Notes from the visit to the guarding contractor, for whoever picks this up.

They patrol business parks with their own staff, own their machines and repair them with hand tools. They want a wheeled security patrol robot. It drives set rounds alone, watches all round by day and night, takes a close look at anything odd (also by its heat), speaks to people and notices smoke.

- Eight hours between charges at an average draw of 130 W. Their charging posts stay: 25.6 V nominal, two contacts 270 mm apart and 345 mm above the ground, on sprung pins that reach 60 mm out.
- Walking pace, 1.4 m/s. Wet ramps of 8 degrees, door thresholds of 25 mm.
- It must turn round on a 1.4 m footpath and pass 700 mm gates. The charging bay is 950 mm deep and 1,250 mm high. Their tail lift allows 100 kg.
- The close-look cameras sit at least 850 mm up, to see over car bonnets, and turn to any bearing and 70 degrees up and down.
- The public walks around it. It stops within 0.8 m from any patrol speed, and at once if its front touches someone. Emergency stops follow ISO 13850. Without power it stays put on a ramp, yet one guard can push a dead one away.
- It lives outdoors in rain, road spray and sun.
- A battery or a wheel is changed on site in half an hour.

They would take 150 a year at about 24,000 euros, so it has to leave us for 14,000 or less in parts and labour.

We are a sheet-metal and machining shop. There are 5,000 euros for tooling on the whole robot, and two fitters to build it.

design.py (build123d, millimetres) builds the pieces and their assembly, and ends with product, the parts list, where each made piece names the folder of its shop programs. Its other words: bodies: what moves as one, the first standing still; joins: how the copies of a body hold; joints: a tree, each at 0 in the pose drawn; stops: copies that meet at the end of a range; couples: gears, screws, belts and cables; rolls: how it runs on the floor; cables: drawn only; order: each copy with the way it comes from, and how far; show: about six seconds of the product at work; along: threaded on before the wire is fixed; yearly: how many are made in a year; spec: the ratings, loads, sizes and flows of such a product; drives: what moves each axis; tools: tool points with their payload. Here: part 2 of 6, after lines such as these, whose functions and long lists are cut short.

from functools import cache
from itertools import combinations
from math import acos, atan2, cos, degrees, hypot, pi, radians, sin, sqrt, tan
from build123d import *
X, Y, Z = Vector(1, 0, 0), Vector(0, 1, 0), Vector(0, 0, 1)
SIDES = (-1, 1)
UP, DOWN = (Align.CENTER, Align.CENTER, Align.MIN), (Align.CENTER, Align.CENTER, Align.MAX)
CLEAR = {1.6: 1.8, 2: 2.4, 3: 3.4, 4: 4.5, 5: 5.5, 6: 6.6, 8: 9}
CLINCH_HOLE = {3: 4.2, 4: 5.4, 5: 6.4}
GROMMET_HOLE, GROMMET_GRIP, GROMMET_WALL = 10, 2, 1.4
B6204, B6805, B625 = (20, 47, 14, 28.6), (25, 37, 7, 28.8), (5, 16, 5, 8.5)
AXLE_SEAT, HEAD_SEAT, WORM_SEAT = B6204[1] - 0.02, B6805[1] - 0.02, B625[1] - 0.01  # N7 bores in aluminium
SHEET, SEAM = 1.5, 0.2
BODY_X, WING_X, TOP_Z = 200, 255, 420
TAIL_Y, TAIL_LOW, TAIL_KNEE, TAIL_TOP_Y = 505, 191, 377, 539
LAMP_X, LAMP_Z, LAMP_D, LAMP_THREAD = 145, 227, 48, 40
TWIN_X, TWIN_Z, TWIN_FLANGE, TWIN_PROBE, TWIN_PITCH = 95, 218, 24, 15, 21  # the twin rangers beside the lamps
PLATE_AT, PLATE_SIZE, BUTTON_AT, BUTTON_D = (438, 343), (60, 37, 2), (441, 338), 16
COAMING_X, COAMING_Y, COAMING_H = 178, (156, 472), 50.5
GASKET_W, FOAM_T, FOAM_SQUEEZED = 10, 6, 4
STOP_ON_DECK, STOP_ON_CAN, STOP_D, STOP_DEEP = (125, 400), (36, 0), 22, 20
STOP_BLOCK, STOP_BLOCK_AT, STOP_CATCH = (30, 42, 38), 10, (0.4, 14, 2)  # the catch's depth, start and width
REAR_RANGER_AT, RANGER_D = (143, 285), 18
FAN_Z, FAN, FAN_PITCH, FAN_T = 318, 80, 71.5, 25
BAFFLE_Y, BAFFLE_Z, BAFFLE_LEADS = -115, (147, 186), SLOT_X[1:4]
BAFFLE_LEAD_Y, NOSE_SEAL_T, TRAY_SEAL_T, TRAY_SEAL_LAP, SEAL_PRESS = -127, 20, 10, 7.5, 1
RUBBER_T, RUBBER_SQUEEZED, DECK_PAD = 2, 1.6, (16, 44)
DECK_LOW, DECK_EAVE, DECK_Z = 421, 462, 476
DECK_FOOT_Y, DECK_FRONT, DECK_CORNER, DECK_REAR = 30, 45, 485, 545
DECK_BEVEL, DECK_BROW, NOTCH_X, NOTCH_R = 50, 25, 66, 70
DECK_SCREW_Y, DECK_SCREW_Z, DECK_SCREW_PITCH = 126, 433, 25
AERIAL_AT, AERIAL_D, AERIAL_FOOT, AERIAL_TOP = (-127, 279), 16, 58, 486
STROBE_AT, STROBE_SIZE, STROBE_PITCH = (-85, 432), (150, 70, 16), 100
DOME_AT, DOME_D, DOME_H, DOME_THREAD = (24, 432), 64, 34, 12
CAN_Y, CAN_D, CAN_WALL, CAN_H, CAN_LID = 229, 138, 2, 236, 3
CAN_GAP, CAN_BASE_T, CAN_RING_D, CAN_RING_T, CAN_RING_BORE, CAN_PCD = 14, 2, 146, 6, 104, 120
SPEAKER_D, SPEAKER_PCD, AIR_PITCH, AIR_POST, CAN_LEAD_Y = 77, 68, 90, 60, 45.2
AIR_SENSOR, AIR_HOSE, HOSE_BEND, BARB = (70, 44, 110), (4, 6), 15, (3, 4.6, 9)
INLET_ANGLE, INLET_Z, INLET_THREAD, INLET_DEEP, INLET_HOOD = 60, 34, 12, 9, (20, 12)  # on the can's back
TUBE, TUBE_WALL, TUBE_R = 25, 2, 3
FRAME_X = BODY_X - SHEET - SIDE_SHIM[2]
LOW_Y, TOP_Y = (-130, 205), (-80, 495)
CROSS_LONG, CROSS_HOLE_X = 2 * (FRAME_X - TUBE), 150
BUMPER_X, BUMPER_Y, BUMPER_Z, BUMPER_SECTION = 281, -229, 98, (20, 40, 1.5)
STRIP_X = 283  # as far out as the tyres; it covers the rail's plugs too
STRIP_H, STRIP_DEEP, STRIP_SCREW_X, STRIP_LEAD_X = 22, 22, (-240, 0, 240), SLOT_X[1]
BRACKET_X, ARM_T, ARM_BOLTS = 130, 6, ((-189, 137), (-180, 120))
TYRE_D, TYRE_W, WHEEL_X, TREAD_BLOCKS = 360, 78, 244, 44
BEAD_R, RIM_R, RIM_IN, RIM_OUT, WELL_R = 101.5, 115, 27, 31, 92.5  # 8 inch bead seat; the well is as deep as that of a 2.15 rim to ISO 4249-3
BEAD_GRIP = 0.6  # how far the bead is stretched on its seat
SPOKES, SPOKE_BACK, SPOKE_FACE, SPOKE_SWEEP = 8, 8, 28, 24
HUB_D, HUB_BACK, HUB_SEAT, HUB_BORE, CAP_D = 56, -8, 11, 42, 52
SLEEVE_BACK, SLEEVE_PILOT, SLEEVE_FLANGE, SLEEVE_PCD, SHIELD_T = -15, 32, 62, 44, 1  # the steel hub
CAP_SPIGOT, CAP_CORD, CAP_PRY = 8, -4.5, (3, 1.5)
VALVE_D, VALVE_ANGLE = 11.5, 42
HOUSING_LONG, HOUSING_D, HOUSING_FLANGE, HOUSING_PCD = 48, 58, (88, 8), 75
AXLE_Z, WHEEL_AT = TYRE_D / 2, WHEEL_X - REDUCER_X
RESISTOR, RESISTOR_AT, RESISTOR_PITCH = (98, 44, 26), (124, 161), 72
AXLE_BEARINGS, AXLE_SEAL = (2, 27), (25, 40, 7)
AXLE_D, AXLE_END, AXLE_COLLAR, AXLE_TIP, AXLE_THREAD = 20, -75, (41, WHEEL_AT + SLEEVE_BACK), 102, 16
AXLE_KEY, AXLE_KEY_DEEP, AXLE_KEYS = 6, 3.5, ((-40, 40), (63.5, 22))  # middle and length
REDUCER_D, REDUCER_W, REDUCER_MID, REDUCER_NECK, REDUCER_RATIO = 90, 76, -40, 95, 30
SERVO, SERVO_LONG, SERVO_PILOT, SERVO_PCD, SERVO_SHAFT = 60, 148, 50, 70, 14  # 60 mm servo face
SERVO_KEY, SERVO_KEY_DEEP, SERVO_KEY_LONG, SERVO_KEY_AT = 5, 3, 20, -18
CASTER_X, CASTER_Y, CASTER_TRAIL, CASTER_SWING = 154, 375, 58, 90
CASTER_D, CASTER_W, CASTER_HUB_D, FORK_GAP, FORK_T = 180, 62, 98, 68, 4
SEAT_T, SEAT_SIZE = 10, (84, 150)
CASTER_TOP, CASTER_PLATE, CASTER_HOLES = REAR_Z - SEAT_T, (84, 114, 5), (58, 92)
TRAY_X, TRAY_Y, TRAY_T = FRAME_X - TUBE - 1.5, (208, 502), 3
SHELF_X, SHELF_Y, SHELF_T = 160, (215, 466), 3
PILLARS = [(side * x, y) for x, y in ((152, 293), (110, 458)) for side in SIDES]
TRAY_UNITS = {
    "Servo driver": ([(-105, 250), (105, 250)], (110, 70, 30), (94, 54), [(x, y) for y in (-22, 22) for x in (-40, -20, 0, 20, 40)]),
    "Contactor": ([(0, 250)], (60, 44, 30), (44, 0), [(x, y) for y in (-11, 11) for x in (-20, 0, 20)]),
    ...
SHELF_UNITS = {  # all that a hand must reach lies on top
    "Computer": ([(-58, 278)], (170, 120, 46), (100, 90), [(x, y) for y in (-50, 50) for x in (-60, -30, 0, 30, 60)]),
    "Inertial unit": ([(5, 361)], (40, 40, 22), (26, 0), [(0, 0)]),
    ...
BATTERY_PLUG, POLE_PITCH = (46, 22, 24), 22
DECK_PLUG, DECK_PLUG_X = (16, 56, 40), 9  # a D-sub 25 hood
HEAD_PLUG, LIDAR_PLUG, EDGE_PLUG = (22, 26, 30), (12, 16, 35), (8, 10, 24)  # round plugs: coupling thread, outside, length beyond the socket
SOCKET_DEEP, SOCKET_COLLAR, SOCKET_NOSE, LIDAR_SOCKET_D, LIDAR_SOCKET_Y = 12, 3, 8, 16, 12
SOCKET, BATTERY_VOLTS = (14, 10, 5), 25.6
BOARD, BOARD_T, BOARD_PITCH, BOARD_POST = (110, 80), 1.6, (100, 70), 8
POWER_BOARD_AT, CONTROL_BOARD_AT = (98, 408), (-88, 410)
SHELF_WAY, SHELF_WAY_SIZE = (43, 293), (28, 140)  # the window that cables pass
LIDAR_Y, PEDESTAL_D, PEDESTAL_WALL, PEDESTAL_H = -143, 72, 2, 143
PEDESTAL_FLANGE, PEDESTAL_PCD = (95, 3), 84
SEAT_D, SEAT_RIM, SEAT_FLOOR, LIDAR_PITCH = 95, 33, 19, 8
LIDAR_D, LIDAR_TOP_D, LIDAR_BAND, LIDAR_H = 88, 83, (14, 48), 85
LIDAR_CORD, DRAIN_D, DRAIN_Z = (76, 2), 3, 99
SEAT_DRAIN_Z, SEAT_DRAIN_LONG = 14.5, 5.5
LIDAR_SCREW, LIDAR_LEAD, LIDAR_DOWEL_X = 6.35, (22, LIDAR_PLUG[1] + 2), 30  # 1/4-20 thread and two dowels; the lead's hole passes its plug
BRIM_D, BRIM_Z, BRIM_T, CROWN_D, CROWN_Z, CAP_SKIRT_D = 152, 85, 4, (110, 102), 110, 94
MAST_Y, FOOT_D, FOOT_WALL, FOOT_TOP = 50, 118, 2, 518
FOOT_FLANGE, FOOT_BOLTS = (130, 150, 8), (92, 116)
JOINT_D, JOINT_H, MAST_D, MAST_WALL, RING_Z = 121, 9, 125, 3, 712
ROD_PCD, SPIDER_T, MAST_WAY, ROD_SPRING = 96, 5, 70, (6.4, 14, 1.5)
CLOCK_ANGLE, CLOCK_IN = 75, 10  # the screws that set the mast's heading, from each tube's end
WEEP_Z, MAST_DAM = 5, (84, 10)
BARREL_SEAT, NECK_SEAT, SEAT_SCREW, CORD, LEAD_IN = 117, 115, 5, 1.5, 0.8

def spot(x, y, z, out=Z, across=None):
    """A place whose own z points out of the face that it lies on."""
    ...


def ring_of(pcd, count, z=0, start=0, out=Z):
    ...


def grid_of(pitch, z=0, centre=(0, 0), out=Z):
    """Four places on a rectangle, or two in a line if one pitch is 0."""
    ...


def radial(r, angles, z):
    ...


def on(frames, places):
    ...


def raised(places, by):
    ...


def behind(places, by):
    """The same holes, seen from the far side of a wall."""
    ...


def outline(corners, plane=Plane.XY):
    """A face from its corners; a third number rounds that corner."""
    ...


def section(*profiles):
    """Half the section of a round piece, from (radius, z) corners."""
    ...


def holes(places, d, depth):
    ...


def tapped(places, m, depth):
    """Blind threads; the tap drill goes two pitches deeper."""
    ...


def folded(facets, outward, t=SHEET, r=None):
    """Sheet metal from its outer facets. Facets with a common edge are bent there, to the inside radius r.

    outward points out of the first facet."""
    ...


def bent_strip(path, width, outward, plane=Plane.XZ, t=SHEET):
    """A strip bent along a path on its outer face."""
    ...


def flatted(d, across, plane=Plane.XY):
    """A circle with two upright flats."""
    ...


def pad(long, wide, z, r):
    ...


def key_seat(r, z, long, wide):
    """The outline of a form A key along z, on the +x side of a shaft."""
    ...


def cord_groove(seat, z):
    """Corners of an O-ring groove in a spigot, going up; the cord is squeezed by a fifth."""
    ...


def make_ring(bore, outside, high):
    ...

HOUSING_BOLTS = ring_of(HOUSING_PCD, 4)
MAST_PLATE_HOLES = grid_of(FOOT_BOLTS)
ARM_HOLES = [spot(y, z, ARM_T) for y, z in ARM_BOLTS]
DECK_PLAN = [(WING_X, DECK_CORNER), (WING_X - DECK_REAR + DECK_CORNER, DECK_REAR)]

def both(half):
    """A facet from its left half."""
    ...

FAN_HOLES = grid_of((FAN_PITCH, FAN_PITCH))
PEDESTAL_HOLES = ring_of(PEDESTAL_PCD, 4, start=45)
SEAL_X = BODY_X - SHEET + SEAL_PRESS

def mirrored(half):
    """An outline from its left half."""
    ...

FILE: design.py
@cache
def make_nose_seal():
    """Lies on the frame's front; the baffle's edge and the side panels press into it."""
    front, rear, inner = BAFFLE_Y - 8, LOW_Y[0] + TUBE, FRAME_X - TUBE
    with BuildPart() as seal:
        extrude(outline(mirrored([(SEAL_X, front), (SEAL_X, TOP_Y[0]), (inner, TOP_Y[0]), (inner, rear, 3)])), NOSE_SEAL_T)
    return seal.part


@cache
def make_tray_seal():
    """Shuts the gaps between the power tray, the frame and the shell against the casters' spray."""
    inner, post, rear = TRAY_X - TRAY_SEAL_LAP, FRAME_X - TUBE, TAIL_Y - SHEET + SEAL_PRESS
    notch = [(SEAL_X, TOP_Y[1]), (post, TOP_Y[1]), (post, TOP_Y[1] - TUBE), (SEAL_X, TOP_Y[1] - TUBE)]
    with BuildPart() as seal:  # it drapes over the tray's edge; drawn flat
        extrude(outline(mirrored([(SEAL_X, rear), *notch, (SEAL_X, LOW_Y[1]), (inner, LOW_Y[1]), (inner, TRAY_Y[1] - TRAY_SEAL_LAP, 5)])), TRAY_SEAL_T)
    return seal.part


@cache
def make_coaming():
    """Half of the wall that keeps rain out of the hatch."""
    half = (COAMING_Y[1] - COAMING_Y[0]) / 2
    with BuildPart() as coaming:
        add(bent_strip([(-COAMING_X, 0), (-COAMING_X, half), (COAMING_X, half), (COAMING_X, 0)], COAMING_H, -X, Plane.XY.offset(COAMING_H / 2)))
    return coaming.part


@cache
def make_hatch_gasket():
    wide, long = 2 * COAMING_X - SHEET, COAMING_Y[1] - COAMING_Y[0] - SHEET
    with BuildPart() as gasket:
        with BuildSketch():
            RectangleRounded(wide + GASKET_W, long + GASKET_W, 8)
            RectangleRounded(wide - GASKET_W, long - GASKET_W, 2, mode=Mode.SUBTRACT)
        extrude(amount=-FOAM_T)
    return gasket.part


DECK_BRACKET_HOLES = [spot(0, side * DECK_SCREW_PITCH / 2, DECK_SCREW_Z - TOP_Z, X) for side in SIDES]


@cache
def make_deck_bracket():
    with BuildPart() as bracket:
        add(bent_strip([(-22, 0), (0, 0), (0, 24)], DECK_SCREW_PITCH + 20, -Z))
        holes(DECK_BRACKET_HOLES, CLINCH_HOLE[4], SHEET)
    return bracket.part


@cache
def make_deck_pad():
    """Takes up the play between the welded deck and its brackets."""
    with BuildPart() as cushion:
        extrude(pad(*DECK_PAD, 0, 2), RUBBER_T)
        holes(grid_of((0, DECK_SCREW_PITCH), RUBBER_T), CLEAR[4] + 1, RUBBER_T)
    return cushion.part


BRACKET_IN = SHEET + RUBBER_SQUEEZED
DECK_BRACKETS = [Pos(side * (WING_X - BRACKET_IN), DECK_SCREW_Y, TOP_Z) * Rot(0, 0, 90 - 90 * side) for side in SIDES]
DECK_BRACKETS += [Pos(0, DECK_REAR - BRACKET_IN, TOP_Z) * Rot(0, 0, 90)]
DECK_SCREWS = raised(on(DECK_BRACKETS, DECK_BRACKET_HOLES), BRACKET_IN)
CAN, AERIAL, STROBE, DOME = (Pos(*at, DECK_Z) for at in ((0, CAN_Y), AERIAL_AT, STROBE_AT, DOME_AT))
CAN_HOLES, CAN_LEADS, STROBE_HOLES = ring_of(CAN_PCD, 4, start=45), grid_of((0, 2 * CAN_LEAD_Y)), grid_of((STROBE_PITCH, 0))
STOPS = [Pos(*STOP_ON_DECK, DECK_Z), CAN * Pos(*STOP_ON_CAN, CAN_GAP + CAN_BASE_T + CAN_RING_T + CAN_H + CAN_LID)]


@cache
def make_deck():
    """A lid with bevelled edges, notched round the mast."""
    shy = DECK_BEVEL * tan(pi / 8)  # the corners are welded shut and ground; they are drawn open, as folded
    low = [(NOTCH_X, DECK_FOOT_Y), (WING_X, DECK_FOOT_Y), *DECK_PLAN]
    eave = [(NOTCH_X, DECK_FRONT), (WING_X, DECK_FRONT), *DECK_PLAN]
    crown = [(NOTCH_X, DECK_FRONT + DECK_BROW), (WING_X - DECK_BEVEL, DECK_FRONT + DECK_BROW), (WING_X - DECK_BEVEL, DECK_CORNER - shy), (DECK_PLAN[1][0] - shy, DECK_REAR - DECK_BEVEL)]

    def edges(plan, z, gaps):
        points, gaps = [Vector(p) for p in both([(x, y, z) for x, y in plan])], gaps + gaps[::-1]
        return [(a + (b - a).normalized() * g, b - (b - a).normalized() * h) for a, b, g, h in zip(points, points[1:], gaps, gaps[1:])]

    lows, eaves, crowns = edges(low, DECK_LOW, [0, 1.8, 0.9, 0.9]), edges(eave, DECK_EAVE, [0, 2.6, 1.3, 1.3]), edges(crown, DECK_Z, [0, 1.4, 0.6, 0.6])
    throat = MAST_Y + sqrt(NOTCH_R**2 - NOTCH_X**2)
    top = [p for edge in crowns for p in edge] + [(-NOTCH_X, throat, DECK_Z), (NOTCH_X, throat, DECK_Z)]
    with BuildPart() as deck:
        add(folded([top, *[[*a, *b[::-1]] for a, b in zip(crowns, eaves)], *[[*a, *b[::-1]] for a, b in zip(eaves, lows)]], Z))
        with BuildSketch(Plane.XY.offset(DECK_Z)):
            with BuildLine():
                arc = ThreePointArc((-NOTCH_X, throat), (0, MAST_Y + NOTCH_R), (NOTCH_X, throat))
                Line(arc @ 1, arc @ 0)
            make_face()
        extrude(amount=SHEET, both=True, mode=Mode.SUBTRACT)
        holes(DECK_SCREWS, CLEAR[4] + 1, SHEET)
        holes(on([STROBE], STROBE_HOLES), CLEAR[4], SHEET)
        holes(STOPS[:1], STOP_D + 0.3, SHEET)
        holes(on([CAN], CAN_HOLES), CLEAR[5], SHEET)
        holes([AERIAL], AERIAL_D + 0.3, SHEET)  # N socket
        holes([DOME], DOME_THREAD + 0.3, SHEET)
        holes(on([CAN], CAN_LEADS) + [STROBE], GROMMET_HOLE, SHEET)
    return deck.part


@cache
def make_switch_plate():
    with BuildPart() as plate:
        with BuildSketch():
            with Locations((PLATE_AT[0] - BUTTON_AT[0], PLATE_AT[1] - BUTTON_AT[1])):
                RectangleRounded(*PLATE_SIZE[:2], 2)
            Circle(BUTTON_D / 2 + 0.15, mode=Mode.SUBTRACT)
        extrude(amount=PLATE_SIZE[2])
    return plate.part


# ---------------------------------------------------------------- bumper

BUMPER_HOLES = [spot(x, BUMPER_SECTION[0] / 2, 0, Y) for x in STRIP_SCREW_X]
BUMPER_LEAD = spot(STRIP_LEAD_X, BUMPER_SECTION[0] / 2, 0, Y)


@cache
def make_bumper_rail():
    deep, high, wall = BUMPER_SECTION
    with BuildPart() as rail:
        with BuildSketch(Plane.YZ):
            RectangleRounded(deep, high, TUBE_R)
            RectangleRounded(deep - 2 * wall, high - 2 * wall, TUBE_R - wall, mode=Mode.SUBTRACT)
        extrude(amount=BUMPER_X, both=True)
        holes(BUMPER_HOLES, CLEAR[5], deep)
        holes(BUMPER_HOLES, GROMMET_HOLE, wall)  # the screws' heads pass the rear wall
        holes([BUMPER_LEAD], GROMMET_HOLE, deep)
    return rail.part


@cache
def make_bumper_arm():
    rail = BUMPER_Y + BUMPER_SECTION[0] / 2
    with BuildPart() as arm:
        extrude(outline([(rail, BUMPER_Z - 14), (rail, BUMPER_Z + 14), (-200, BUMPER_Z + 14, 3), (-198, 146, 6), (-182, 146, 6), (-164, 126, 6), (-164, 112, 6), (-196, BUMPER_Z - 14, 6)]), ARM_T)
        holes(ARM_HOLES, 6, ARM_T)
    return arm.part


@cache
def make_rail_plug():
    deep, high, wall = BUMPER_SECTION
    with BuildPart() as plug:
        with BuildSketch():
            RectangleRounded(deep, high, TUBE_R)
        extrude(amount=2)
        with BuildSketch():
            RectangleRounded(deep - 2 * wall + 0.08, high - 2 * wall + 0.08, TUBE_R - wall + 0.04)
            Rectangle(deep - 4 * wall, high - 4 * wall, mode=Mode.SUBTRACT)
        extrude(amount=-12)
    return plug.part


STRIP_HOLES = [spot(x, 0, 0, Y) for x in STRIP_SCREW_X]
STRIP_STEM = BUMPER_SECTION[0] + SOCKET_COLLAR + SOCKET_NOSE  # its M8 connector passes the rail
STRIP_SOCKET = spot(STRIP_LEAD_X, STRIP_STEM, 0, Y)


@cache
def make_safety_edge():
    with BuildPart() as strip:
        extrude(outline([(0, -STRIP_H / 2), (0, STRIP_H / 2), (-STRIP_DEEP, STRIP_H / 2, 9), (-STRIP_DEEP, -STRIP_H / 2, 9)], Plane.YZ), STRIP_X, both=True)
        with Locations(STRIP_SOCKET):
            Cylinder(EDGE_PLUG[0] / 2, STRIP_STEM, align=DOWN)
        holes(STRIP_HOLES, 5, 8)
    return strip.part


# ---------------------------------------------------------------- drive wheels

HOUSING_OUTSIDE = [(HOUSING_FLANGE[0] / 2 - 0.5, 0), (HOUSING_FLANGE[0] / 2, 0.5), (HOUSING_FLANGE[0] / 2, HOUSING_FLANGE[1]), (HOUSING_D / 2, HOUSING_FLANGE[1]), (HOUSING_D / 2, HOUSING_LONG - 1), (HOUSING_D / 2 - 1, HOUSING_LONG)]
HOUSING_INSIDE = [(AXLE_SEAT / 2 + 0.5, 0), (AXLE_SEAT / 2, 0.5), (AXLE_SEAT / 2, AXLE_COLLAR[0]), (AXLE_SEAL[1] / 2, AXLE_COLLAR[0]), (AXLE_SEAL[1] / 2, HOUSING_LONG)]
HOUSING_HOLES = raised(HOUSING_BOLTS, HOUSING_FLANGE[1])


@cache
def make_axle_housing():
    with BuildPart() as housing:
        revolve(section(HOUSING_OUTSIDE, HOUSING_INSIDE[::-1]), Axis.Z)
        holes(HOUSING_HOLES, CLEAR[6], HOUSING_FLANGE[1])
    return housing.part


AXLE_GAP = AXLE_BEARINGS[1] - AXLE_BEARINGS[0] - B6204[2]
AXLE_SPACERS = {"inner": (AXLE_D + 0.2, 26, AXLE_GAP), "outer": (41, B6204[1] - 0.2, AXLE_GAP)}


def make_axle_inner_spacer():
    return make_ring(*AXLE_SPACERS["inner"])


def make_axle_outer_spacer():
    return make_ring(*AXLE_SPACERS["outer"])


AXLE_SLIP, AXLE_SHOULDER = AXLE_D - 0.04, WHEEL_AT + HUB_SEAT - 1
AXLE_OUTSIDE = [(AXLE_SLIP / 2 - 1, AXLE_END), (AXLE_SLIP / 2, AXLE_END + 1), (AXLE_SLIP / 2, AXLE_BEARINGS[0] - 1), (AXLE_D / 2, AXLE_BEARINGS[0]), (AXLE_D / 2, AXLE_COLLAR[0]),
                (AXLE_SEAL[0] / 2 - 0.5, AXLE_COLLAR[0]), (AXLE_SEAL[0] / 2, AXLE_COLLAR[0] + 1), (AXLE_SEAL[0] / 2, AXLE_COLLAR[1]), (AXLE_SLIP / 2, AXLE_COLLAR[1]),
                (AXLE_SLIP / 2, AXLE_SHOULDER - 0.5), (AXLE_SLIP / 2 - 0.5, AXLE_SHOULDER), (AXLE_THREAD / 2, AXLE_SHOULDER), (AXLE_THREAD / 2, AXLE_TIP - 1), (AXLE_THREAD / 2 - 1, AXLE_TIP)]
AXLE_RELIEF = (AXLE_THREAD - 2.4, 3)  # diameter and width of the thread's run-out
AXLE_TAP = spot(0, 0, AXLE_END, -Z)


@cache
def make_axle():
    with BuildPart() as axle:
        revolve(section([(0, AXLE_END)], AXLE_OUTSIDE, [(0, AXLE_TIP)]), Axis.Z)
        with Locations((0, 0, AXLE_SHOULDER)):
            add(make_ring(AXLE_RELIEF[0], AXLE_D, AXLE_RELIEF[1]), mode=Mode.SUBTRACT)
        for z, long in AXLE_KEYS:
            extrude(key_seat(AXLE_D / 2, z, long, AXLE_KEY), -AXLE_KEY_DEEP, mode=Mode.SUBTRACT)
        tapped([AXLE_TAP], 8, 18)
    return axle.part


REDUCER_HOLES, SERVO_HOLES = HOUSING_BOLTS, ring_of(SERVO_PCD, 4, start=45)
SERVO_FACE = spot(REDUCER_NECK, 0, REDUCER_MID, X, Y)
SLEEVE_D, COUPLING_D, CARRIER = 30, 24, (40, -36, 14)  # the planet carrier's diameter, start and length
KEYWAY_TO = AXLE_D / 2 + 2.8


@cache
def make_reducer_case():
    """Right-angle reducer with a hollow output; the motor lies along x."""
    with BuildPart() as case:
        Cylinder(REDUCER_D / 2, REDUCER_W, align=DOWN)
        chamfer(case.edges().sort_by(Axis.Z)[0], 6)
        Cylinder(B6204[1] / 2 - 0.03, AXLE_BEARINGS[0], align=UP)
        with BuildSketch(Plane(SERVO_FACE)):
            RectangleRounded(SERVO + 2, SERVO + 2, 5)
        extrude(amount=-14)
        with Locations(SERVO_FACE):
            Cylinder(SERVO / 2 - 1, REDUCER_NECK, align=DOWN)
        holes([spot(0, 0, AXLE_BEARINGS[0])], 40, AXLE_BEARINGS[0] + 1)
        holes([spot(0, 0, 0)], SLEEVE_D + 0.2, REDUCER_W)
        holes([SERVO_FACE], SERVO_PILOT, 4)
        holes([SERVO_FACE], COUPLING_D + 0.2, REDUCER_NECK)
        holes(raised([SERVO_FACE], CARRIER[1] + 0.1), CARRIER[0] + 0.4, CARRIER[2] + 0.2)
        holes(REDUCER_HOLES, 6, 14)
        holes(on([SERVO_FACE], SERVO_HOLES), 5, 12)
    return case.part


@cache
def make_reducer_output():
    with BuildPart() as sleeve:
        revolve(section([(AXLE_D / 2, -REDUCER_W - 1), (SLEEVE_D / 2, -REDUCER_W - 1), (SLEEVE_D / 2, 0), (13.5, 0), (13.5, AXLE_BEARINGS[0]), (AXLE_D / 2, AXLE_BEARINGS[0])]), Axis.Z)
        Box(KEYWAY_TO, AXLE_KEY, 3 * REDUCER_W, align=(Align.MIN, Align.CENTER, Align.CENTER), mode=Mode.SUBTRACT)
    return sleeve.part


@cache
def make_reducer_input():
    with BuildPart() as shaft:
        with Locations((0, 0, -5)):
            Cylinder(COUPLING_D / 2, REDUCER_NECK - SLEEVE_D / 2 - 5.2, align=DOWN)
        with Locations((0, 0, CARRIER[1])):
            Cylinder(CARRIER[0] / 2, CARRIER[2], align=DOWN)
        holes([spot(0, 0, 0)], SERVO_SHAFT, 32)
        Box(SERVO_SHAFT / 2 + 2.3, SERVO_KEY, 32, align=(Align.MIN, Align.CENTER, Align.MAX), mode=Mode.SUBTRACT)
    return shaft.part


SERVO_EAR, SERVO_PLUGS = 8, [(side * 12, -SERVO / 2 - 10, SERVO_LONG - 13) for side in SIDES]  # one for power and brake, one for the encoder
MAGNETS = (28, 15, 55)  # the rotor's diameter, start and length


@cache
def make_servo_case():
    """Stator, brake and encoder, from the flange back."""
    with BuildPart() as case:
        with BuildSketch():
            RectangleRounded(SERVO, SERVO, 4)
        extrude(amount=SERVO_EAR)
        with BuildSketch(Plane.XY.offset(SERVO_EAR)):
            Rectangle(SERVO, SERVO)
            with Locations(*[p.position for p in SERVO_HOLES]):
                Rectangle(12, 12, mode=Mode.SUBTRACT)
        extrude(amount=SERVO_LONG - SERVO_EAR - 22)
        Cylinder(SERVO / 2 - 2, SERVO_LONG, align=UP)
        Cylinder(SERVO_PILOT / 2 - 0.02, 3, align=DOWN)
        for x, y, z in SERVO_PLUGS:
            with Locations(spot(x, y, z, -Y)):
                Cylinder(8, 22, align=DOWN)
        holes(raised(SERVO_HOLES, SERVO_EAR), CLEAR[5], SERVO_EAR)
        holes([spot(0, 0, -3, -Z)], SERVO_SHAFT + 0.2, 104)
        holes([spot(0, 0, MAGNETS[1] - 0.1, -Z)], MAGNETS[0] + 1, MAGNETS[2] + 0.2)
    return case.part


RESISTOR_HOLES = grid_of((RESISTOR_PITCH, 0), out=-Z)


@cache
def make_brake_resistor():
    """Takes the braking energy that a full or cold battery refuses; the motor plate is its heat sink."""
    long, wide, high = RESISTOR
    with BuildPart() as resistor:
        Box(*RESISTOR, align=UP)
        with Locations((0, 0, high)), GridLocations(0, wide / 6, 1, 5):
            Box(long, 3, 5, align=DOWN, mode=Mode.SUBTRACT)
        holes(RESISTOR_HOLES, 4, 8)
    return resistor.part


@cache
def make_servo_rotor():
    with BuildPart() as rotor:
        with Locations((0, 0, -30)):
            Cylinder(SERVO_SHAFT / 2, 130, align=UP)
        with Locations((0, 0, MAGNETS[1])):
            Cylinder(MAGNETS[0] / 2, MAGNETS[2], align=UP)
        extrude(key_seat(SERVO_SHAFT / 2, SERVO_KEY_AT, SERVO_KEY_LONG, SERVO_KEY), -SERVO_KEY_DEEP, mode=Mode.SUBTRACT)
    return rotor.part


SPOKE_ROWS = [(24, 0, 15), (40, 0.42, 10), (62, 0.82, 9), (82, 1, 15), (BEAD_R - 1, 1, 32)]  # radius, share of the sweep, width
SPOKE_DRAFT = 0.7
BARREL_R = WELL_R - 4.5
RIM_WELL = [(RIM_R, RIM_IN), (BEAD_R, RIM_IN), (BEAD_R, 16), (WELL_R, 7), (WELL_R, -8.5), (BEAD_R, -16), (BEAD_R, -RIM_IN), (RIM_R, -RIM_IN)]
RIM_CAST_INSIDE = [(BEAD_R - 3, -RIM_OUT), (BEAD_R - 4.5, -18), (BARREL_R + 0.6, -10), (BARREL_R, SPOKE_BACK), (BEAD_R - 4.5, 19), (BEAD_R - 1.5, RIM_OUT)]
HUB_OUTSIDE = [(HUB_D / 2 - 1, HUB_BACK), (HUB_D / 2, SPOKE_BACK), (HUB_D / 2 - 1, SPOKE_FACE)]
HUB_INSIDE = [(HUB_BORE / 2 + LEAD_IN, SPOKE_FACE), (HUB_BORE / 2, SPOKE_FACE - 2 * LEAD_IN), (HUB_BORE / 2, HUB_SEAT), (SLEEVE_PILOT / 2, HUB_SEAT), (SLEEVE_PILOT / 2, HUB_BACK + 1), (SLEEVE_PILOT / 2 + 1, HUB_BACK)]
RIM_TAPS, RIM_THREAD = ring_of(SLEEVE_PCD, 6, HUB_BACK, 30, -Z), 15
VALVE = radial(WELL_R, [VALVE_ANGLE], -1)


def spoke_outline(z, shrink):
    def edge(side):
        turns = [(r, radians(SPOKE_SWEEP * share) + side * (wide / 2 - shrink) / r) for r, share, wide in SPOKE_ROWS]
        return [(r * cos(a), r * sin(a)) for r, a in turns]

    with BuildSketch(Plane.XY.offset(z)) as sketch:
        with BuildLine():
            right, left = Spline(*edge(-1)), Spline(*edge(1))
            Line(right @ 0, left @ 0)
            Line(right @ 1, left @ 1)
        make_face()
    return sketch.sketch


@cache
def spoke():
    with BuildPart() as one:
        loft([spoke_outline(SPOKE_BACK, 0), spoke_outline(SPOKE_FACE, SPOKE_DRAFT)], ruled=True)
        revolve(section([(0, 0), (WELL_R - 2, 0), (WELL_R - 2, SPOKE_BACK + 1), (BEAD_R - 2.5, 18), (BEAD_R - 1.2, RIM_OUT), (0, RIM_OUT)]), Axis.Z, mode=Mode.INTERSECT)  # ends within the barrel's wall
    return one.part


@cache
def make_rim():
    with BuildPart() as rim:
        with PolarLocations(0, SPOKES):
            add(spoke())
        revolve(section([(RIM_R, RIM_OUT)], RIM_WELL, [(RIM_R, -RIM_OUT)], RIM_CAST_INSIDE), Axis.Z)
        revolve(section(HUB_OUTSIDE, HUB_INSIDE), Axis.Z)
        tapped(RIM_TAPS, 6, RIM_THREAD)
        holes(raised(VALVE, 1), VALVE_D, 8)
    return rim.part


def tyre_section(rows):
    with BuildSketch(Plane.XZ) as sketch:
        with BuildLine():
            (bead, half), (flange, _), *wall = rows
            Polyline((flange, half), (bead, half), (bead, -half), (flange, -half))
            Spline((flange, half), *wall, *[(r, -z) for r, z in wall[-2::-1]], (flange, -half))
        make_face()
    return sketch.sketch


def tread(r, blocks, grooves, shoulder, lean):
    """Cuts grooves round a tyre, and notches across its shoulders."""
    for z, floor in grooves:
        with Locations((0, 0, z - 1.25)):
            add(make_ring(2 * floor, 2 * r + 2, 2.5), mode=Mode.SUBTRACT)
    notches = [Rot(0, 0, (k + (side > 0) / 2) * 360 / blocks) * Pos(shoulder[0], 0, side * shoulder[1]) * Rot(0, -side * lean, 0) for side in SIDES for k in range(blocks)]
    with Locations(*notches):
        Box(10, 3.5, 24, mode=Mode.SUBTRACT)


@cache
def make_tyre():
    r, half = TYRE_D / 2, TYRE_W / 2
    with BuildPart() as tyre:
        revolve(tyre_section([(BEAD_R - BEAD_GRIP, RIM_IN), (RIM_R + 0.5, RIM_IN), (126, half - 4), (144, half), (164, half - 5), (r - 4, 19), (r, 0)]), Axis.Z)
        revolve(tyre_section([(BEAD_R - 1, RIM_IN - 9), (RIM_R, RIM_IN - 9), (128, half - 10), (144, half - 6), (160, half - 12), (r - 13, 16), (r - 10, 0)]), Axis.Z, mode=Mode.SUBTRACT)
        tread(r, TREAD_BLOCKS, [(0, r - 3), (-13, r - 4.5), (13, r - 4.5)], (r - 7, 26.5), 33)  # block tread
    return tyre.part


@cache
def make_valve():
    with BuildPart() as valve:
        revolve(section([(0, 4), (7.5, 4), (7.5, 0), (VALVE_D / 2 + 0.3, 0), (VALVE_D / 2 + 0.3, -8), (4, -16), (4, -30), (0, -30)]), Axis.Z)
    return valve.part


SLEEVE_FACE = HUB_BACK - SHIELD_T
SLEEVE_OUTSIDE = [(SLEEVE_FLANGE / 2 - 0.5, SLEEVE_BACK), (SLEEVE_FLANGE / 2, SLEEVE_BACK + 0.5), (SLEEVE_FLANGE / 2, SLEEVE_FACE), (SLEEVE_PILOT / 2 - 0.03, SLEEVE_FACE),
                  (SLEEVE_PILOT / 2 - 0.03, HUB_SEAT - 0.5), (SLEEVE_PILOT / 2 - 0.5, HUB_SEAT)]
SLEEVE_INSIDE = [(AXLE_D / 2 + 0.5, SLEEVE_BACK), (AXLE_D / 2, SLEEVE_BACK + 0.5), (AXLE_D / 2, HUB_SEAT)]
SLEEVE_SINKS, SLEEVE_SINK_D = raised(RIM_TAPS, HUB_BACK - SLEEVE_BACK), 13.5  # ISO 10642


@cache
def make_wheel_hub():
    """The key bears in this steel hub, which the wheel nut clamps on the axle's collar; six screws drive the rim."""
    with BuildPart() as hub:
        revolve(section(SLEEVE_OUTSIDE, SLEEVE_INSIDE[::-1]), Axis.Z)
        Box(KEYWAY_TO, AXLE_KEY, 4 * RIM_OUT, align=(Align.MIN, Align.CENTER, Align.CENTER), mode=Mode.SUBTRACT)
        with Locations(*SLEEVE_SINKS):
            CounterSinkHole(CLEAR[6] / 2, SLEEVE_SINK_D / 2, SLEEVE_FACE - SLEEVE_BACK, 90)
    return hub.part


@cache
def make_wheel_shield():
    """Keeps grit off the axle's seal; dark behind the spokes."""
    with BuildPart() as shield:
        add(make_ring(SLEEVE_PILOT + 0.6, 2 * BARREL_R - 5, SHIELD_T))
        holes(raised(RIM_TAPS, HUB_BACK), CLEAR[6], SHIELD_T)
    return shield.part


CAP_OUTSIDE = [(HUB_BORE / 2 - 0.6, -CAP_SPIGOT), (HUB_BORE / 2 - 0.05, 0.6 - CAP_SPIGOT), (HUB_BORE / 2 - 0.05, 0), (CAP_D / 2 - CAP_PRY[0], 0), (CAP_D / 2 - CAP_PRY[0], CAP_PRY[1]),
               (CAP_D / 2, CAP_PRY[1]), (CAP_D / 2, 4), (CAP_D / 2 - 5, 10)]
CAP_INSIDE = [(HUB_BORE / 2 - 3, -CAP_SPIGOT), (HUB_BORE / 2 - 3, 8.5)]


@cache
def make_hub_cap():
    """An O-ring holds it with about 50 N; a screwdriver goes into the rebate under its rim."""
    with BuildPart() as cap:
        revolve(section(CAP_OUTSIDE[:2], cord_groove(HUB_BORE, CAP_CORD), CAP_OUTSIDE[2:], [(0, CAP_OUTSIDE[-1][1]), (0, CAP_INSIDE[-1][1])], CAP_INSIDE[::-1]), Axis.Z)
    return cap.part


# ---------------------------------------------------------------- casters; z = 0 is the floor, the wheel trails toward +y

CASTER_AXLE, CROWN_LOW = spot(0, CASTER_TRAIL, CASTER_D / 2, X), CASTER_D + 4
RACE_Z = CASTER_TOP - CASTER_PLATE[2] - 8
CASTER_BOLTS = grid_of(CASTER_HOLES, CASTER_TOP - CASTER_PLATE[2], out=-Z)


@cache
def make_caster_plate():
    with BuildPart() as plate:
        with BuildSketch(Plane.XY.offset(CASTER_TOP)):
            RectangleRounded(*CASTER_PLATE[:2], 9)
        extrude(amount=-CASTER_PLATE[2])
        revolve(section([(0, RACE_Z - 14), (14, RACE_Z - 14), (14, RACE_Z - 10), (9, RACE_Z - 10), (9, RACE_Z), (33, RACE_Z), (36, RACE_Z + 8), (0, RACE_Z + 8)]), Axis.Z)  # upper race and king pin
        holes(CASTER_BOLTS, CLEAR[8], CASTER_PLATE[2])
    return plate.part

@cache
def make_caster_fork():
    top, hub = CROWN_LOW + FORK_T, CASTER_D / 2
    with BuildPart() as fork:
        extrude(outline([(-34, top), (38, top), (CASTER_TRAIL + 17, hub - 14, 13), (CASTER_TRAIL - 12, hub - 19, 13), (-34, top - 25, 20)], Plane.YZ), FORK_GAP / 2 + FORK_T, both=True)
        with Locations((0, 0, CROWN_LOW)):
            Box(FORK_GAP, 2 * CASTER_D, CASTER_D, align=DOWN, mode=Mode.SUBTRACT)
        revolve(section([(0, top), (33, top), (33, RACE_Z - 0.1), (0, RACE_Z - 0.1)]), Axis.Z)  # lower race
        holes([spot(0, 0, RACE_Z)], 18.2, 10)
        holes([spot(0, 0, RACE_Z - 9.9)], 28.4, 10)
        with Locations(CASTER_AXLE):
            Cylinder(6, FORK_GAP + 2 * FORK_T + 24)  # axle bolt
        for side in SIDES:
            with BuildSketch(Plane(CASTER_AXLE).offset(side * (FORK_GAP / 2 + FORK_T))):
                RegularPolygon(9, 6, major_radius=False)
            extrude(amount=side * 8)
    return fork.part


@cache
def make_caster_hub():
    r, half = CASTER_HUB_D / 2, FORK_GAP / 2 - 0.2
    dish = [(6.05, half), (16, half), (17, 10), (34, 6), (r - 9, 20), (r - 2, 24), (r, 24), (r, 21), (r - 7, 19)]
    with BuildPart() as hub:
        revolve(section(dish, [(a, -z) for a, z in dish[::-1]]), Axis.Z)
        with BuildSketch():
            with PolarLocations(26, 4):
                RegularPolygon(5, 6, major_radius=False)  # the bolts that join the two dishes
        extrude(amount=13, both=True)
    return hub.part


@cache
def make_caster_tyre():
    r, half, bead = CASTER_D / 2, CASTER_W / 2, CASTER_HUB_D / 2
    with BuildPart() as tyre:
        revolve(tyre_section([(bead - 7, 19), (bead + 0.5, 19), (56, half - 4), (68, half), (82, half - 6), (r - 1.5, 14), (r, 0)]), Axis.Z)
        tread(r, 26, [(-7, r - 3), (7, r - 3)], (r - 2.5, 22), 32)  # block tread
    return tyre.part


# ---------------------------------------------------------------- electrics and fittings

def unit_holes(name):
    return grid_of({**TRAY_UNITS, **SHELF_UNITS}[name][2], out=-Z)


def unit_places(units, z, *names):
    return [Pos(x, y, z) for name in names or units for x, y in units[name][0]]


@cache
def make_unit(name, fins=0):
    """A bought box with sockets on top and M4 threads below."""
    _, (wide, long, high), _, sockets = {**TRAY_UNITS, **SHELF_UNITS}[name]
    with BuildPart() as unit:
        Box(wide, long, high, align=UP)
        fillet(unit.edges().filter_by(Axis.Z), 3)
        if fins:
            with Locations((0, 0, high)), GridLocations(wide / (fins + 1), 0, fins, 1):
                Box(wide / (fins + 1) / 2, long - 50, high / 4, align=DOWN, mode=Mode.SUBTRACT)
        if sockets:
            with Locations(*[(x, y, high) for x, y in sockets]):
                Box(*SOCKET, align=UP)
        holes(unit_holes(name), 4, 8)
    return unit.part


@cache
def make_battery_plug():
    """The half that hangs on the battery's leads, with a grip."""
    with BuildPart() as half:
        Box(*BATTERY_PLUG, align=UP)
        fillet(half.edges().filter_by(Axis.Z), 4)
        with Locations((0, 0, BATTERY_PLUG[2])):
            Box(BATTERY_PLUG[0] - 10, BATTERY_PLUG[1] + 8, 4, align=DOWN)
    return half.part


@cache
def make_deck_plug():
    """Hangs on the deck's leads, which are long enough to lay the deck beside the robot."""
    with BuildPart() as hood:
        Box(*DECK_PLUG, align=UP)
        chamfer(hood.edges().group_by(Axis.Z)[-1].filter_by(Axis.X), 10)
    return hood.part


SOCKET_FACE = Pos(0, 0, SOCKET_COLLAR + SOCKET_NOSE)


@cache
def make_round_socket(thread, nose):
    """The panel's face is z = 0; a plug screws on its nose."""
    with BuildPart() as body:
        add(make_panel_part(thread, (thread + 5, SOCKET_COLLAR), SOCKET_DEEP))
        with Locations(SOCKET_FACE):
            Cylinder(nose / 2, SOCKET_NOSE, align=DOWN)
    return body.part


@cache
def make_round_plug(thread, d, long):
    """It meets its socket's face at z = 0."""
    r, rim = d / 2, 1 - SOCKET_NOSE
    with BuildPart() as body:
        revolve(section([(0, 0), (thread / 2, 0), (thread / 2, rim), (r, rim), (r, long - 8), (r - 2, long), (0, long)]), Axis.Z)  # without its pins and key
    return body.part


def unit_screws(units, z):
    return [screw for name in units for screw in on(unit_places(units, z, name), unit_holes(name))]


TRAY_CROSS_Y = [CASTER_Y + side * (SEAT_SIZE[1] - TUBE) / 2 for side in SIDES]
TRAY_SCREWS = [spot(side * CROSS_HOLE_X, y, 0) for y in TRAY_CROSS_Y for side in SIDES]
PILLAR_HOLES = [spot(x, y, 0) for x, y in PILLARS]
BOARD_HOLES = grid_of(BOARD_PITCH)


def carrier(units, half, span, t):
    """A plate whose top is z = 0."""
    with BuildPart() as plate:
        extrude(outline([(-half, span[0], 6), (half, span[0], 6), (half, span[1], 6), (-half, span[1], 6)]), -t)
        holes(unit_screws(units, -t), CLEAR[4], t)
        holes(PILLAR_HOLES, CLEAR[5], t)
        if units is TRAY_UNITS:
            holes(TRAY_SCREWS, CLEAR[5], t)
        else:
            holes(on([Pos(*POWER_BOARD_AT), Pos(*CONTROL_BOARD_AT)], BOARD_HOLES), CLEAR[3], t)
            with BuildSketch():
                with Locations(SHELF_WAY):
                    RectangleRounded(*SHELF_WAY_SIZE, 4)
            extrude(amount=-t, mode=Mode.SUBTRACT)
    return plate.part


@cache
def make_power_tray():
    """Also the heat sink of the servo drivers and the converter."""
    return carrier(TRAY_UNITS, TRAY_X, TRAY_Y, TRAY_T)


@cache
def make_shelf():
    return carrier(SHELF_UNITS, SHELF_X, SHELF_Y, SHELF_T)


def plain_board():
    with BuildPart() as board:
        Box(*BOARD, BOARD_T, align=UP)
        holes(raised(BOARD_HOLES, BOARD_T), 3.2, BOARD_T)
    return board.part


@cache
def make_power_board():
    return plain_board()


@cache
def make_control_board():
    return plain_board()


@cache
def make_panel_part(thread, collar, deep, knob=None):
    """A button, switch or socket: its collar stands on the panel, its thread goes through."""
    with BuildPart() as part:
        Cylinder(thread / 2, deep, align=DOWN)  # without its panel gasket
        Cylinder(collar[0] / 2, collar[1], align=UP)
        if knob:
            with Locations((0, 0, collar[1])):
                Cylinder(knob[0] / 2, knob[1], align=UP)
            fillet(part.edges().sort_by(Axis.Z)[-1], knob[1] / 2)
    return part.part


@cache
def make_stop_button():
    deep, at, wide = STOP_CATCH
    with BuildPart() as button:
        add(make_panel_part(STOP_D, (29, 14), STOP_DEEP, (40, 14)))
        with Locations((0, 0, -at - wide)):
            add(make_ring(STOP_D - 2 * deep, STOP_D, wide), mode=Mode.SUBTRACT)
    return button.part


@cache
def make_stop_contacts():
    """Two NC blocks on the carrier that snaps on the button's barrel from behind."""
    deep, at, wide = STOP_CATCH
    with BuildPart() as block:
        with Locations((0, 0, -STOP_BLOCK_AT)):
            Box(*STOP_BLOCK, align=DOWN)
        holes([spot(0, 0, -STOP_BLOCK_AT)], STOP_D + 0.2, STOP_DEEP - STOP_BLOCK_AT)
        with Locations((0, 0, 0.05 - at - wide)):
            add(make_ring(STOP_D - 2 * deep, STOP_D + 1, wide - 0.1))
        with Locations((0, 0, -STOP_BLOCK_AT)), GridLocations(STOP_D + 4.2, 0, 2, 1):
            Box(1.5, STOP_BLOCK[1], STOP_DEEP - STOP_BLOCK_AT, align=DOWN, mode=Mode.SUBTRACT)  # frees the catch's walls
    return block.part


@cache
def make_lamp():
    with BuildPart() as lamp:
        Cylinder(LAMP_THREAD / 2, 22, align=DOWN)
        Cylinder(LAMP_D / 2, 3, align=UP)
        chamfer(lamp.edges().sort_by(Axis.Z)[-1], 1)
        with Locations(spot(0, 0, 3), *ring_of(0.64 * LAMP_D, 8, 3)):
            Cone(2, 4.8, 4, align=DOWN, mode=Mode.SUBTRACT)  # a reflector round each diode
    return lamp.part


@cache
def make_ranger():
    """It looks along +z; its sleeve has a bead that snaps behind the sheet."""
    r = RANGER_D / 2
    with BuildPart() as ranger:
        revolve(section([(0, 3), (r + 1.2, 3), (r + 1.2, 0), (r + 0.25, 0), (r + 0.25, -SHEET), (r + 0.8, -SHEET - 0.3), (r - 0.3, -6), (r - 0.3, -12), (0, -12)]), Axis.Z)
    return ranger.part


@cache
def make_twin_ranger():
    """Sender and receiver in one oval sleeve, which snaps in as the round ones do."""
    with BuildPart() as ranger:
        for z, high, wide in ((-12, 12, RANGER_D - 0.6), (-SHEET - 1.5, 1.5, RANGER_D + 1.6), (-SHEET, SHEET, RANGER_D + 0.5), (0, 3, TWIN_FLANGE)):
            with BuildSketch(Plane.XY.offset(z)):
                SlotCenterToCenter(TWIN_PITCH, wide)
            extrude(amount=high)
        chamfer(ranger.edges().group_by(Axis.Z)[-1], 1.5)
        with BuildSketch(Plane.XY.offset(3)):
            with GridLocations(TWIN_PITCH, 0, 2, 1):
                Circle(TWIN_PROBE / 2 + 1)
                Circle(TWIN_PROBE / 2, mode=Mode.SUBTRACT)
        extrude(amount=-1, mode=Mode.SUBTRACT)
    return ranger.part


@cache
def make_fan():
    with BuildPart() as fan:
        with BuildSketch():
            RectangleRounded(FAN, FAN, 4)
            Circle(FAN / 2 - 2, mode=Mode.SUBTRACT)
            Circle(16)
        extrude(amount=-FAN_T)
        with Locations((0, 0, -FAN_T / 2)), PolarLocations(FAN / 3 + 0.5, 7):
            Box(FAN / 3 - 2, 20, 1.2, rotation=(40, 0, 0))
        holes(FAN_HOLES, CLEAR[4], FAN_T)
    return fan.part


GRILLE_T = 6


@cache
def make_fan_filter():
    with BuildPart() as grille:
        with BuildSketch():
            RectangleRounded(FAN + 4, FAN + 4, 5)
            with GridLocations(0, 7.5, 1, 8):
                SlotOverall(FAN - 20, 4.5, mode=Mode.SUBTRACT)
        extrude(amount=GRILLE_T)
        holes(raised(FAN_HOLES, GRILLE_T), CLEAR[4], GRILLE_T)
    return grille.part


@cache
def make_strobe_base():
    long, wide, high = STROBE_SIZE
    with BuildPart() as base:
        loft([pad(long, wide, 0, 16), pad(long, wide, 4, 16), pad(long - 14, wide - 12, high, 12)], ruled=True)
        holes(behind(STROBE_HOLES, 0), 4, 9)
        holes([spot(0, 0, 0, -Z)], GROMMET_HOLE + 6, 3)  # the lead leaves here
    return base.part


@cache
def make_strobe_gasket():
    with BuildPart() as gasket:
        extrude(pad(*STROBE_SIZE[:2], 0, 16), RUBBER_T)
        holes([spot(0, 0, RUBBER_T)], GROMMET_HOLE + 6, RUBBER_T)
        holes(raised(STROBE_HOLES, RUBBER_T), CLEAR[4], RUBBER_T)
    return gasket.part


@cache
def make_strobe_lens():
    long, wide, high = STROBE_SIZE
    with BuildPart() as lens:
        loft([pad(long - 14, wide - 12, high, 12), pad(long - 20, wide - 17, high + 10, 11), pad(long - 34, wide - 28, high + 14, 8)], ruled=True)
    return lens.part


@cache
def make_aerial_foot():
    with BuildPart() as foot:
        revolve(section([(0, -16), (AERIAL_D / 2, -16), (AERIAL_D / 2, 0), (16, 0), (16, 4), (12, 6), (12, 18), (7, 22), (7, AERIAL_FOOT), (0, AERIAL_FOOT)]), Axis.Z)
    return foot.part


@cache
def make_aerial_rod():
    r, cap = AERIAL_D / 2, AERIAL_TOP - 17
    with BuildPart() as rod:
        revolve(section([(0, AERIAL_FOOT), (r - 0.5, AERIAL_FOOT), (r - 0.5, cap), (r + 0.5, cap), (r + 0.5, AERIAL_TOP, 4), (0, AERIAL_TOP)]), Axis.Z)
    return rod.part


@cache
def make_dome_aerial():
    with BuildPart() as dome:
        with BuildSketch(Plane.XZ):
            with BuildLine():
                Polyline((2, DOME_H), (1.5, DOME_H + 90), (0, DOME_H + 90), (0, -14), (DOME_THREAD / 2, -14), (DOME_THREAD / 2, 0), (DOME_D / 2, 0), (DOME_D / 2, 8))
                RadiusArc((DOME_D / 2, 8), (2, DOME_H), -DOME_D / 2)
            make_face()
        revolve(axis=Axis.Z)
    return dome.part


# ---------------------------------------------------------------- second cylinder: loudspeaker and air sensor

SPEAKER_HOLES, AIR_HOLES = ring_of(SPEAKER_PCD, 4, start=45), grid_of((AIR_PITCH, 0))
INLET, INLET_HOLE, INLET_NUT = radial(CAN_D / 2, [INLET_ANGLE], INLET_Z), INLET_THREAD + 0.5, 17
INLET_NUT_IN = (CAN_D - sqrt((CAN_D - 2 * CAN_WALL) ** 2 - INLET_NUT**2)) / 2  # where the nut's flats meet the bore


@cache
def make_can_tube():
    with BuildPart() as tube:
        add(make_ring(CAN_D - 2 * CAN_WALL, CAN_D, CAN_H))
        holes(INLET, INLET_HOLE, CAN_WALL + 1)
    return tube.part


@cache
def make_can_lid():
    with BuildPart() as lid:
        Cylinder(CAN_D / 2, CAN_LID, align=UP)
        holes([spot(*STOP_ON_CAN, CAN_LID)], STOP_D + 0.3, CAN_LID)
    return lid.part


@cache
def make_can_ring():
    with BuildPart() as ring:
        add(make_ring(CAN_RING_BORE, CAN_RING_D, CAN_RING_T))
        holes(raised(CAN_HOLES, CAN_RING_T), 5, CAN_RING_T)
    return ring.part


@cache
def make_can_base():
    with BuildPart() as base:
        Cylinder(CAN_D / 2, CAN_BASE_T, align=DOWN)
        holes([spot(0, 0, 0)] + ring_of(24, 6) + ring_of(48, 12), 8, CAN_BASE_T)  # for the sound
        holes(ring_of(AIR_PITCH, 8, start=22.5), 11, CAN_BASE_T)  # air passes the loudspeaker here
        holes(SPEAKER_HOLES + AIR_HOLES, CLEAR[4], CAN_BASE_T)
        holes(CAN_HOLES, CLEAR[5], CAN_BASE_T)
        holes(CAN_LEADS, GROMMET_HOLE, CAN_BASE_T)
    return base.part


def make_can_screen():
    """Open foam that keeps insects out of the gap."""
    return make_ring(CAN_PCD + 9, CAN_D, CAN_GAP)


@cache
def make_speaker():
    r = SPEAKER_D / 2
    with BuildPart() as speaker:
        revolve(section([(r - 9, 0), (r, 0), (r, 6), (r - 8, 6), (16, 24), (24, 24), (24, 42), (0, 42), (0, 14), (9, 16)]), Axis.Z)
        holes(raised(SPEAKER_HOLES, 6), 4, 6)
    return speaker.part


@cache
def make_air_sensor():
    """Its pump draws through the barb on top and blows out of the slots; that air leaves by the can's floor."""
    with BuildPart() as sensor:
        extrude(flatted(AIR_PITCH + 10, AIR_SENSOR[1], Plane.XY.rotated((0, 0, 90))), 3)
        Box(*AIR_SENSOR, align=UP)
        with Locations((0, -AIR_SENSOR[1] / 2, 60)), GridLocations(12, 0, 5, 1):
            Box(5, 6, 60, mode=Mode.SUBTRACT)
        with Locations((0, 0, AIR_SENSOR[2])):
            add(make_ring(*BARB))
        holes(raised(AIR_HOLES, 3), CLEAR[4], 3)
    return sensor.part


@cache
def make_air_inlet():
    """The can's face is z = 0; the hood's mouth looks down, along -x."""
    d, high = INLET_HOOD
    with BuildPart() as inlet:
        add(make_panel_part(INLET_THREAD, INLET_HOOD, INLET_DEEP))
        fillet(inlet.edges().sort_by(Axis.Z)[-1], 1.5)
        Cylinder(BARB[1] / 2, INLET_DEEP + BARB[2], align=DOWN)
        holes([spot(0, 0, high / 2)], BARB[0], high + INLET_DEEP + BARB[2])
        holes([spot(-d / 2, 0, high / 2, -X)], high - 4, d - 5)  # without its gauze
    return inlet.part


@cache
def make_air_hose():
    """From the sensor's top down to the inlet, along x; so long that it is pushed on while the can is held above the sensor."""
    top, low, end = AIR_POST + AIR_SENSOR[2], CAN_RING_T + INLET_Z, CAN_D / 2 - INLET_DEEP
    lead = BARB[2] + HOSE_BEND
    with BuildPart() as hose:
        with BuildLine(Plane.XZ):
            FilletPolyline((0, top), (0, top + lead), (end - lead, top + lead), (end - lead, low), (end, low), radius=HOSE_BEND)
        with BuildSketch(Plane.XY.offset(top)):
            Circle(AIR_HOSE[1] / 2)
            Circle(AIR_HOSE[0] / 2, mode=Mode.SUBTRACT)
        sweep()
    return hose.part


# ---------------------------------------------------------------- lidar

FLANGE_T = PEDESTAL_FLANGE[1]
LIDAR_TILT = Pos(0, 0, SEAT_RIM - 7) * Rot(LIDAR_PITCH, 0, 0) * Pos(0, 0, SEAT_FLOOR - SEAT_RIM + 7)  # the pocket's floor, on the seat
POCKET_DEEP, POCKET_D = SEAT_RIM - SEAT_FLOOR, LIDAR_D + 0.3
LIDAR_DOWELS, LIDAR_SCREW_SEAT = grid_of((2 * LIDAR_DOWEL_X, 0)), -8
SEAT_DRAIN = spot(0, -SEAT_D / 2, SEAT_DRAIN_Z, -Y)  # at the pocket's lowest corner
GROOVE_D, GROOVE_W, GROOVE_DEEP = sum(LIDAR_CORD), 1.25 * LIDAR_CORD[1], 0.8 * LIDAR_CORD[1]  # for the O-ring that keeps rain from the lead's hole


def make_pedestal_tube():
    return make_ring(PEDESTAL_D - 2 * PEDESTAL_WALL, PEDESTAL_D, PEDESTAL_H - 2 * FLANGE_T)


@cache
def make_pedestal_flange():
    with BuildPart() as flange:
        add(make_ring(PEDESTAL_D - 14, *PEDESTAL_FLANGE))
        holes(raised(PEDESTAL_HOLES, FLANGE_T), CLEAR[4], FLANGE_T)
    return flange.part


@cache
def make_lidar_seat():
    """Pitches the lidar down, so that it sees the ground ahead."""
    with BuildPart() as seat:
        Cylinder(SEAT_D / 2, SEAT_RIM + 10, align=UP)
        split(bisect_by=Plane(LIDAR_TILT).offset(POCKET_DEEP), keep=Keep.BOTTOM)
        holes(raised([LIDAR_TILT], POCKET_DEEP), POCKET_D, POCKET_DEEP)
        holes([LIDAR_TILT], 7, SEAT_RIM)
        holes(raised([LIDAR_TILT], LIDAR_SCREW_SEAT), 12, SEAT_RIM)
        holes([LIDAR_TILT * Pos(0, LIDAR_LEAD[0] - 4)], LIDAR_LEAD[1], SEAT_RIM)
        holes(on([LIDAR_TILT], LIDAR_DOWELS), 4, 7)
        with Locations(LIDAR_TILT * Pos(0, 0, -GROOVE_DEEP)):
            add(make_ring(GROOVE_D - GROOVE_W, GROOVE_D + GROOVE_W, GROOVE_DEEP), mode=Mode.SUBTRACT)
        holes([SEAT_DRAIN], DRAIN_D, SEAT_DRAIN_LONG)
        tapped(behind(PEDESTAL_HOLES, 0), 4, 8)
    return seat.part


@cache
def make_lidar():
    with BuildPart() as lidar:
        revolve(section([(0, 0), (LIDAR_D / 2, 0), (LIDAR_D / 2, LIDAR_BAND[0]), (LIDAR_TOP_D / 2, LIDAR_BAND[1]), (LIDAR_TOP_D / 2, LIDAR_H - 1), (LIDAR_TOP_D / 2 - 1, LIDAR_H), (0, LIDAR_H)]), Axis.Z)
        holes([spot(0, 0, 0, -Z)], LIDAR_SCREW, 10)
        holes(behind(LIDAR_DOWELS, 0), 4.1, 5)
    return lidar.part


BRIM_AXIS = Vector(0, (LIDAR_TILT * Pos(0, 0, BRIM_Z - SEAT_FLOOR + 5)).position.Y, 0)
BRIM_OUTSIDE = [(CAP_SKIRT_D / 2, BRIM_Z - 27), (CAP_SKIRT_D / 2, BRIM_Z), (BRIM_D / 2, BRIM_Z), (BRIM_D / 2, BRIM_Z + BRIM_T / 2), (CROWN_D[0] / 2, BRIM_Z + BRIM_T + 1), (CROWN_D[1] / 2, CROWN_Z, 3)]
DRAIN, DRAIN_LONG = spot(0, BRIM_AXIS.Y - CROWN_D[0] / 2, DRAIN_Z, -Y), 15  # lets rain off the lidar's top


@cache
def make_lidar_cap():
    """Sun and rain brim; it stays level on the pitched lidar. z counts from the seat's underside."""
    with BuildPart() as cap:
        with Locations(BRIM_AXIS):
            add(revolve(section([(0, BRIM_OUTSIDE[0][1])], BRIM_OUTSIDE, [(0, CROWN_Z)]), Axis.Z, mode=Mode.PRIVATE))
        split(bisect_by=Plane(LIDAR_TILT).offset(LIDAR_BAND[1]), keep=Keep.TOP)
        holes(raised([LIDAR_TILT], 2 * LIDAR_H), LIDAR_TOP_D + 0.4, 2 * LIDAR_H)
        holes([DRAIN], DRAIN_D, DRAIN_LONG)
    return cap.part


# ---------------------------------------------------------------- mast

ROD_HOLES = ring_of(ROD_PCD, 4)
FOOT_Z = TOP_Z + FOOT_FLANGE[2]


@cache
def make_foot_flange():
    with BuildPart() as flange:
        extrude(pad(*FOOT_FLANGE[:2], 0, 10), FOOT_FLANGE[2])
        top = Pos(0, 0, FOOT_FLANGE[2])
        holes([top], MAST_WAY, FOOT_FLANGE[2])
        holes(on([top], MAST_PLATE_HOLES), CLEAR[8], FOOT_FLANGE[2])
        holes(on([top], ROD_HOLES), 6, FOOT_FLANGE[2])
    return flange.part


def clock_holes(r, *heights):
    return [place for z in heights for place in radial(r, [CLOCK_ANGLE], z)]


FOOT_LONG, MAST_LONG = FOOT_TOP - FOOT_Z, RING_Z - FOOT_TOP - JOINT_H
FOOT_CLOCK, MAST_CLOCKS = clock_holes(FOOT_D / 2, FOOT_LONG - CLOCK_IN), clock_holes(MAST_D / 2, CLOCK_IN, MAST_LONG - CLOCK_IN)
FOOT_WEEP = radial(FOOT_D / 2, [90], WEEP_Z)
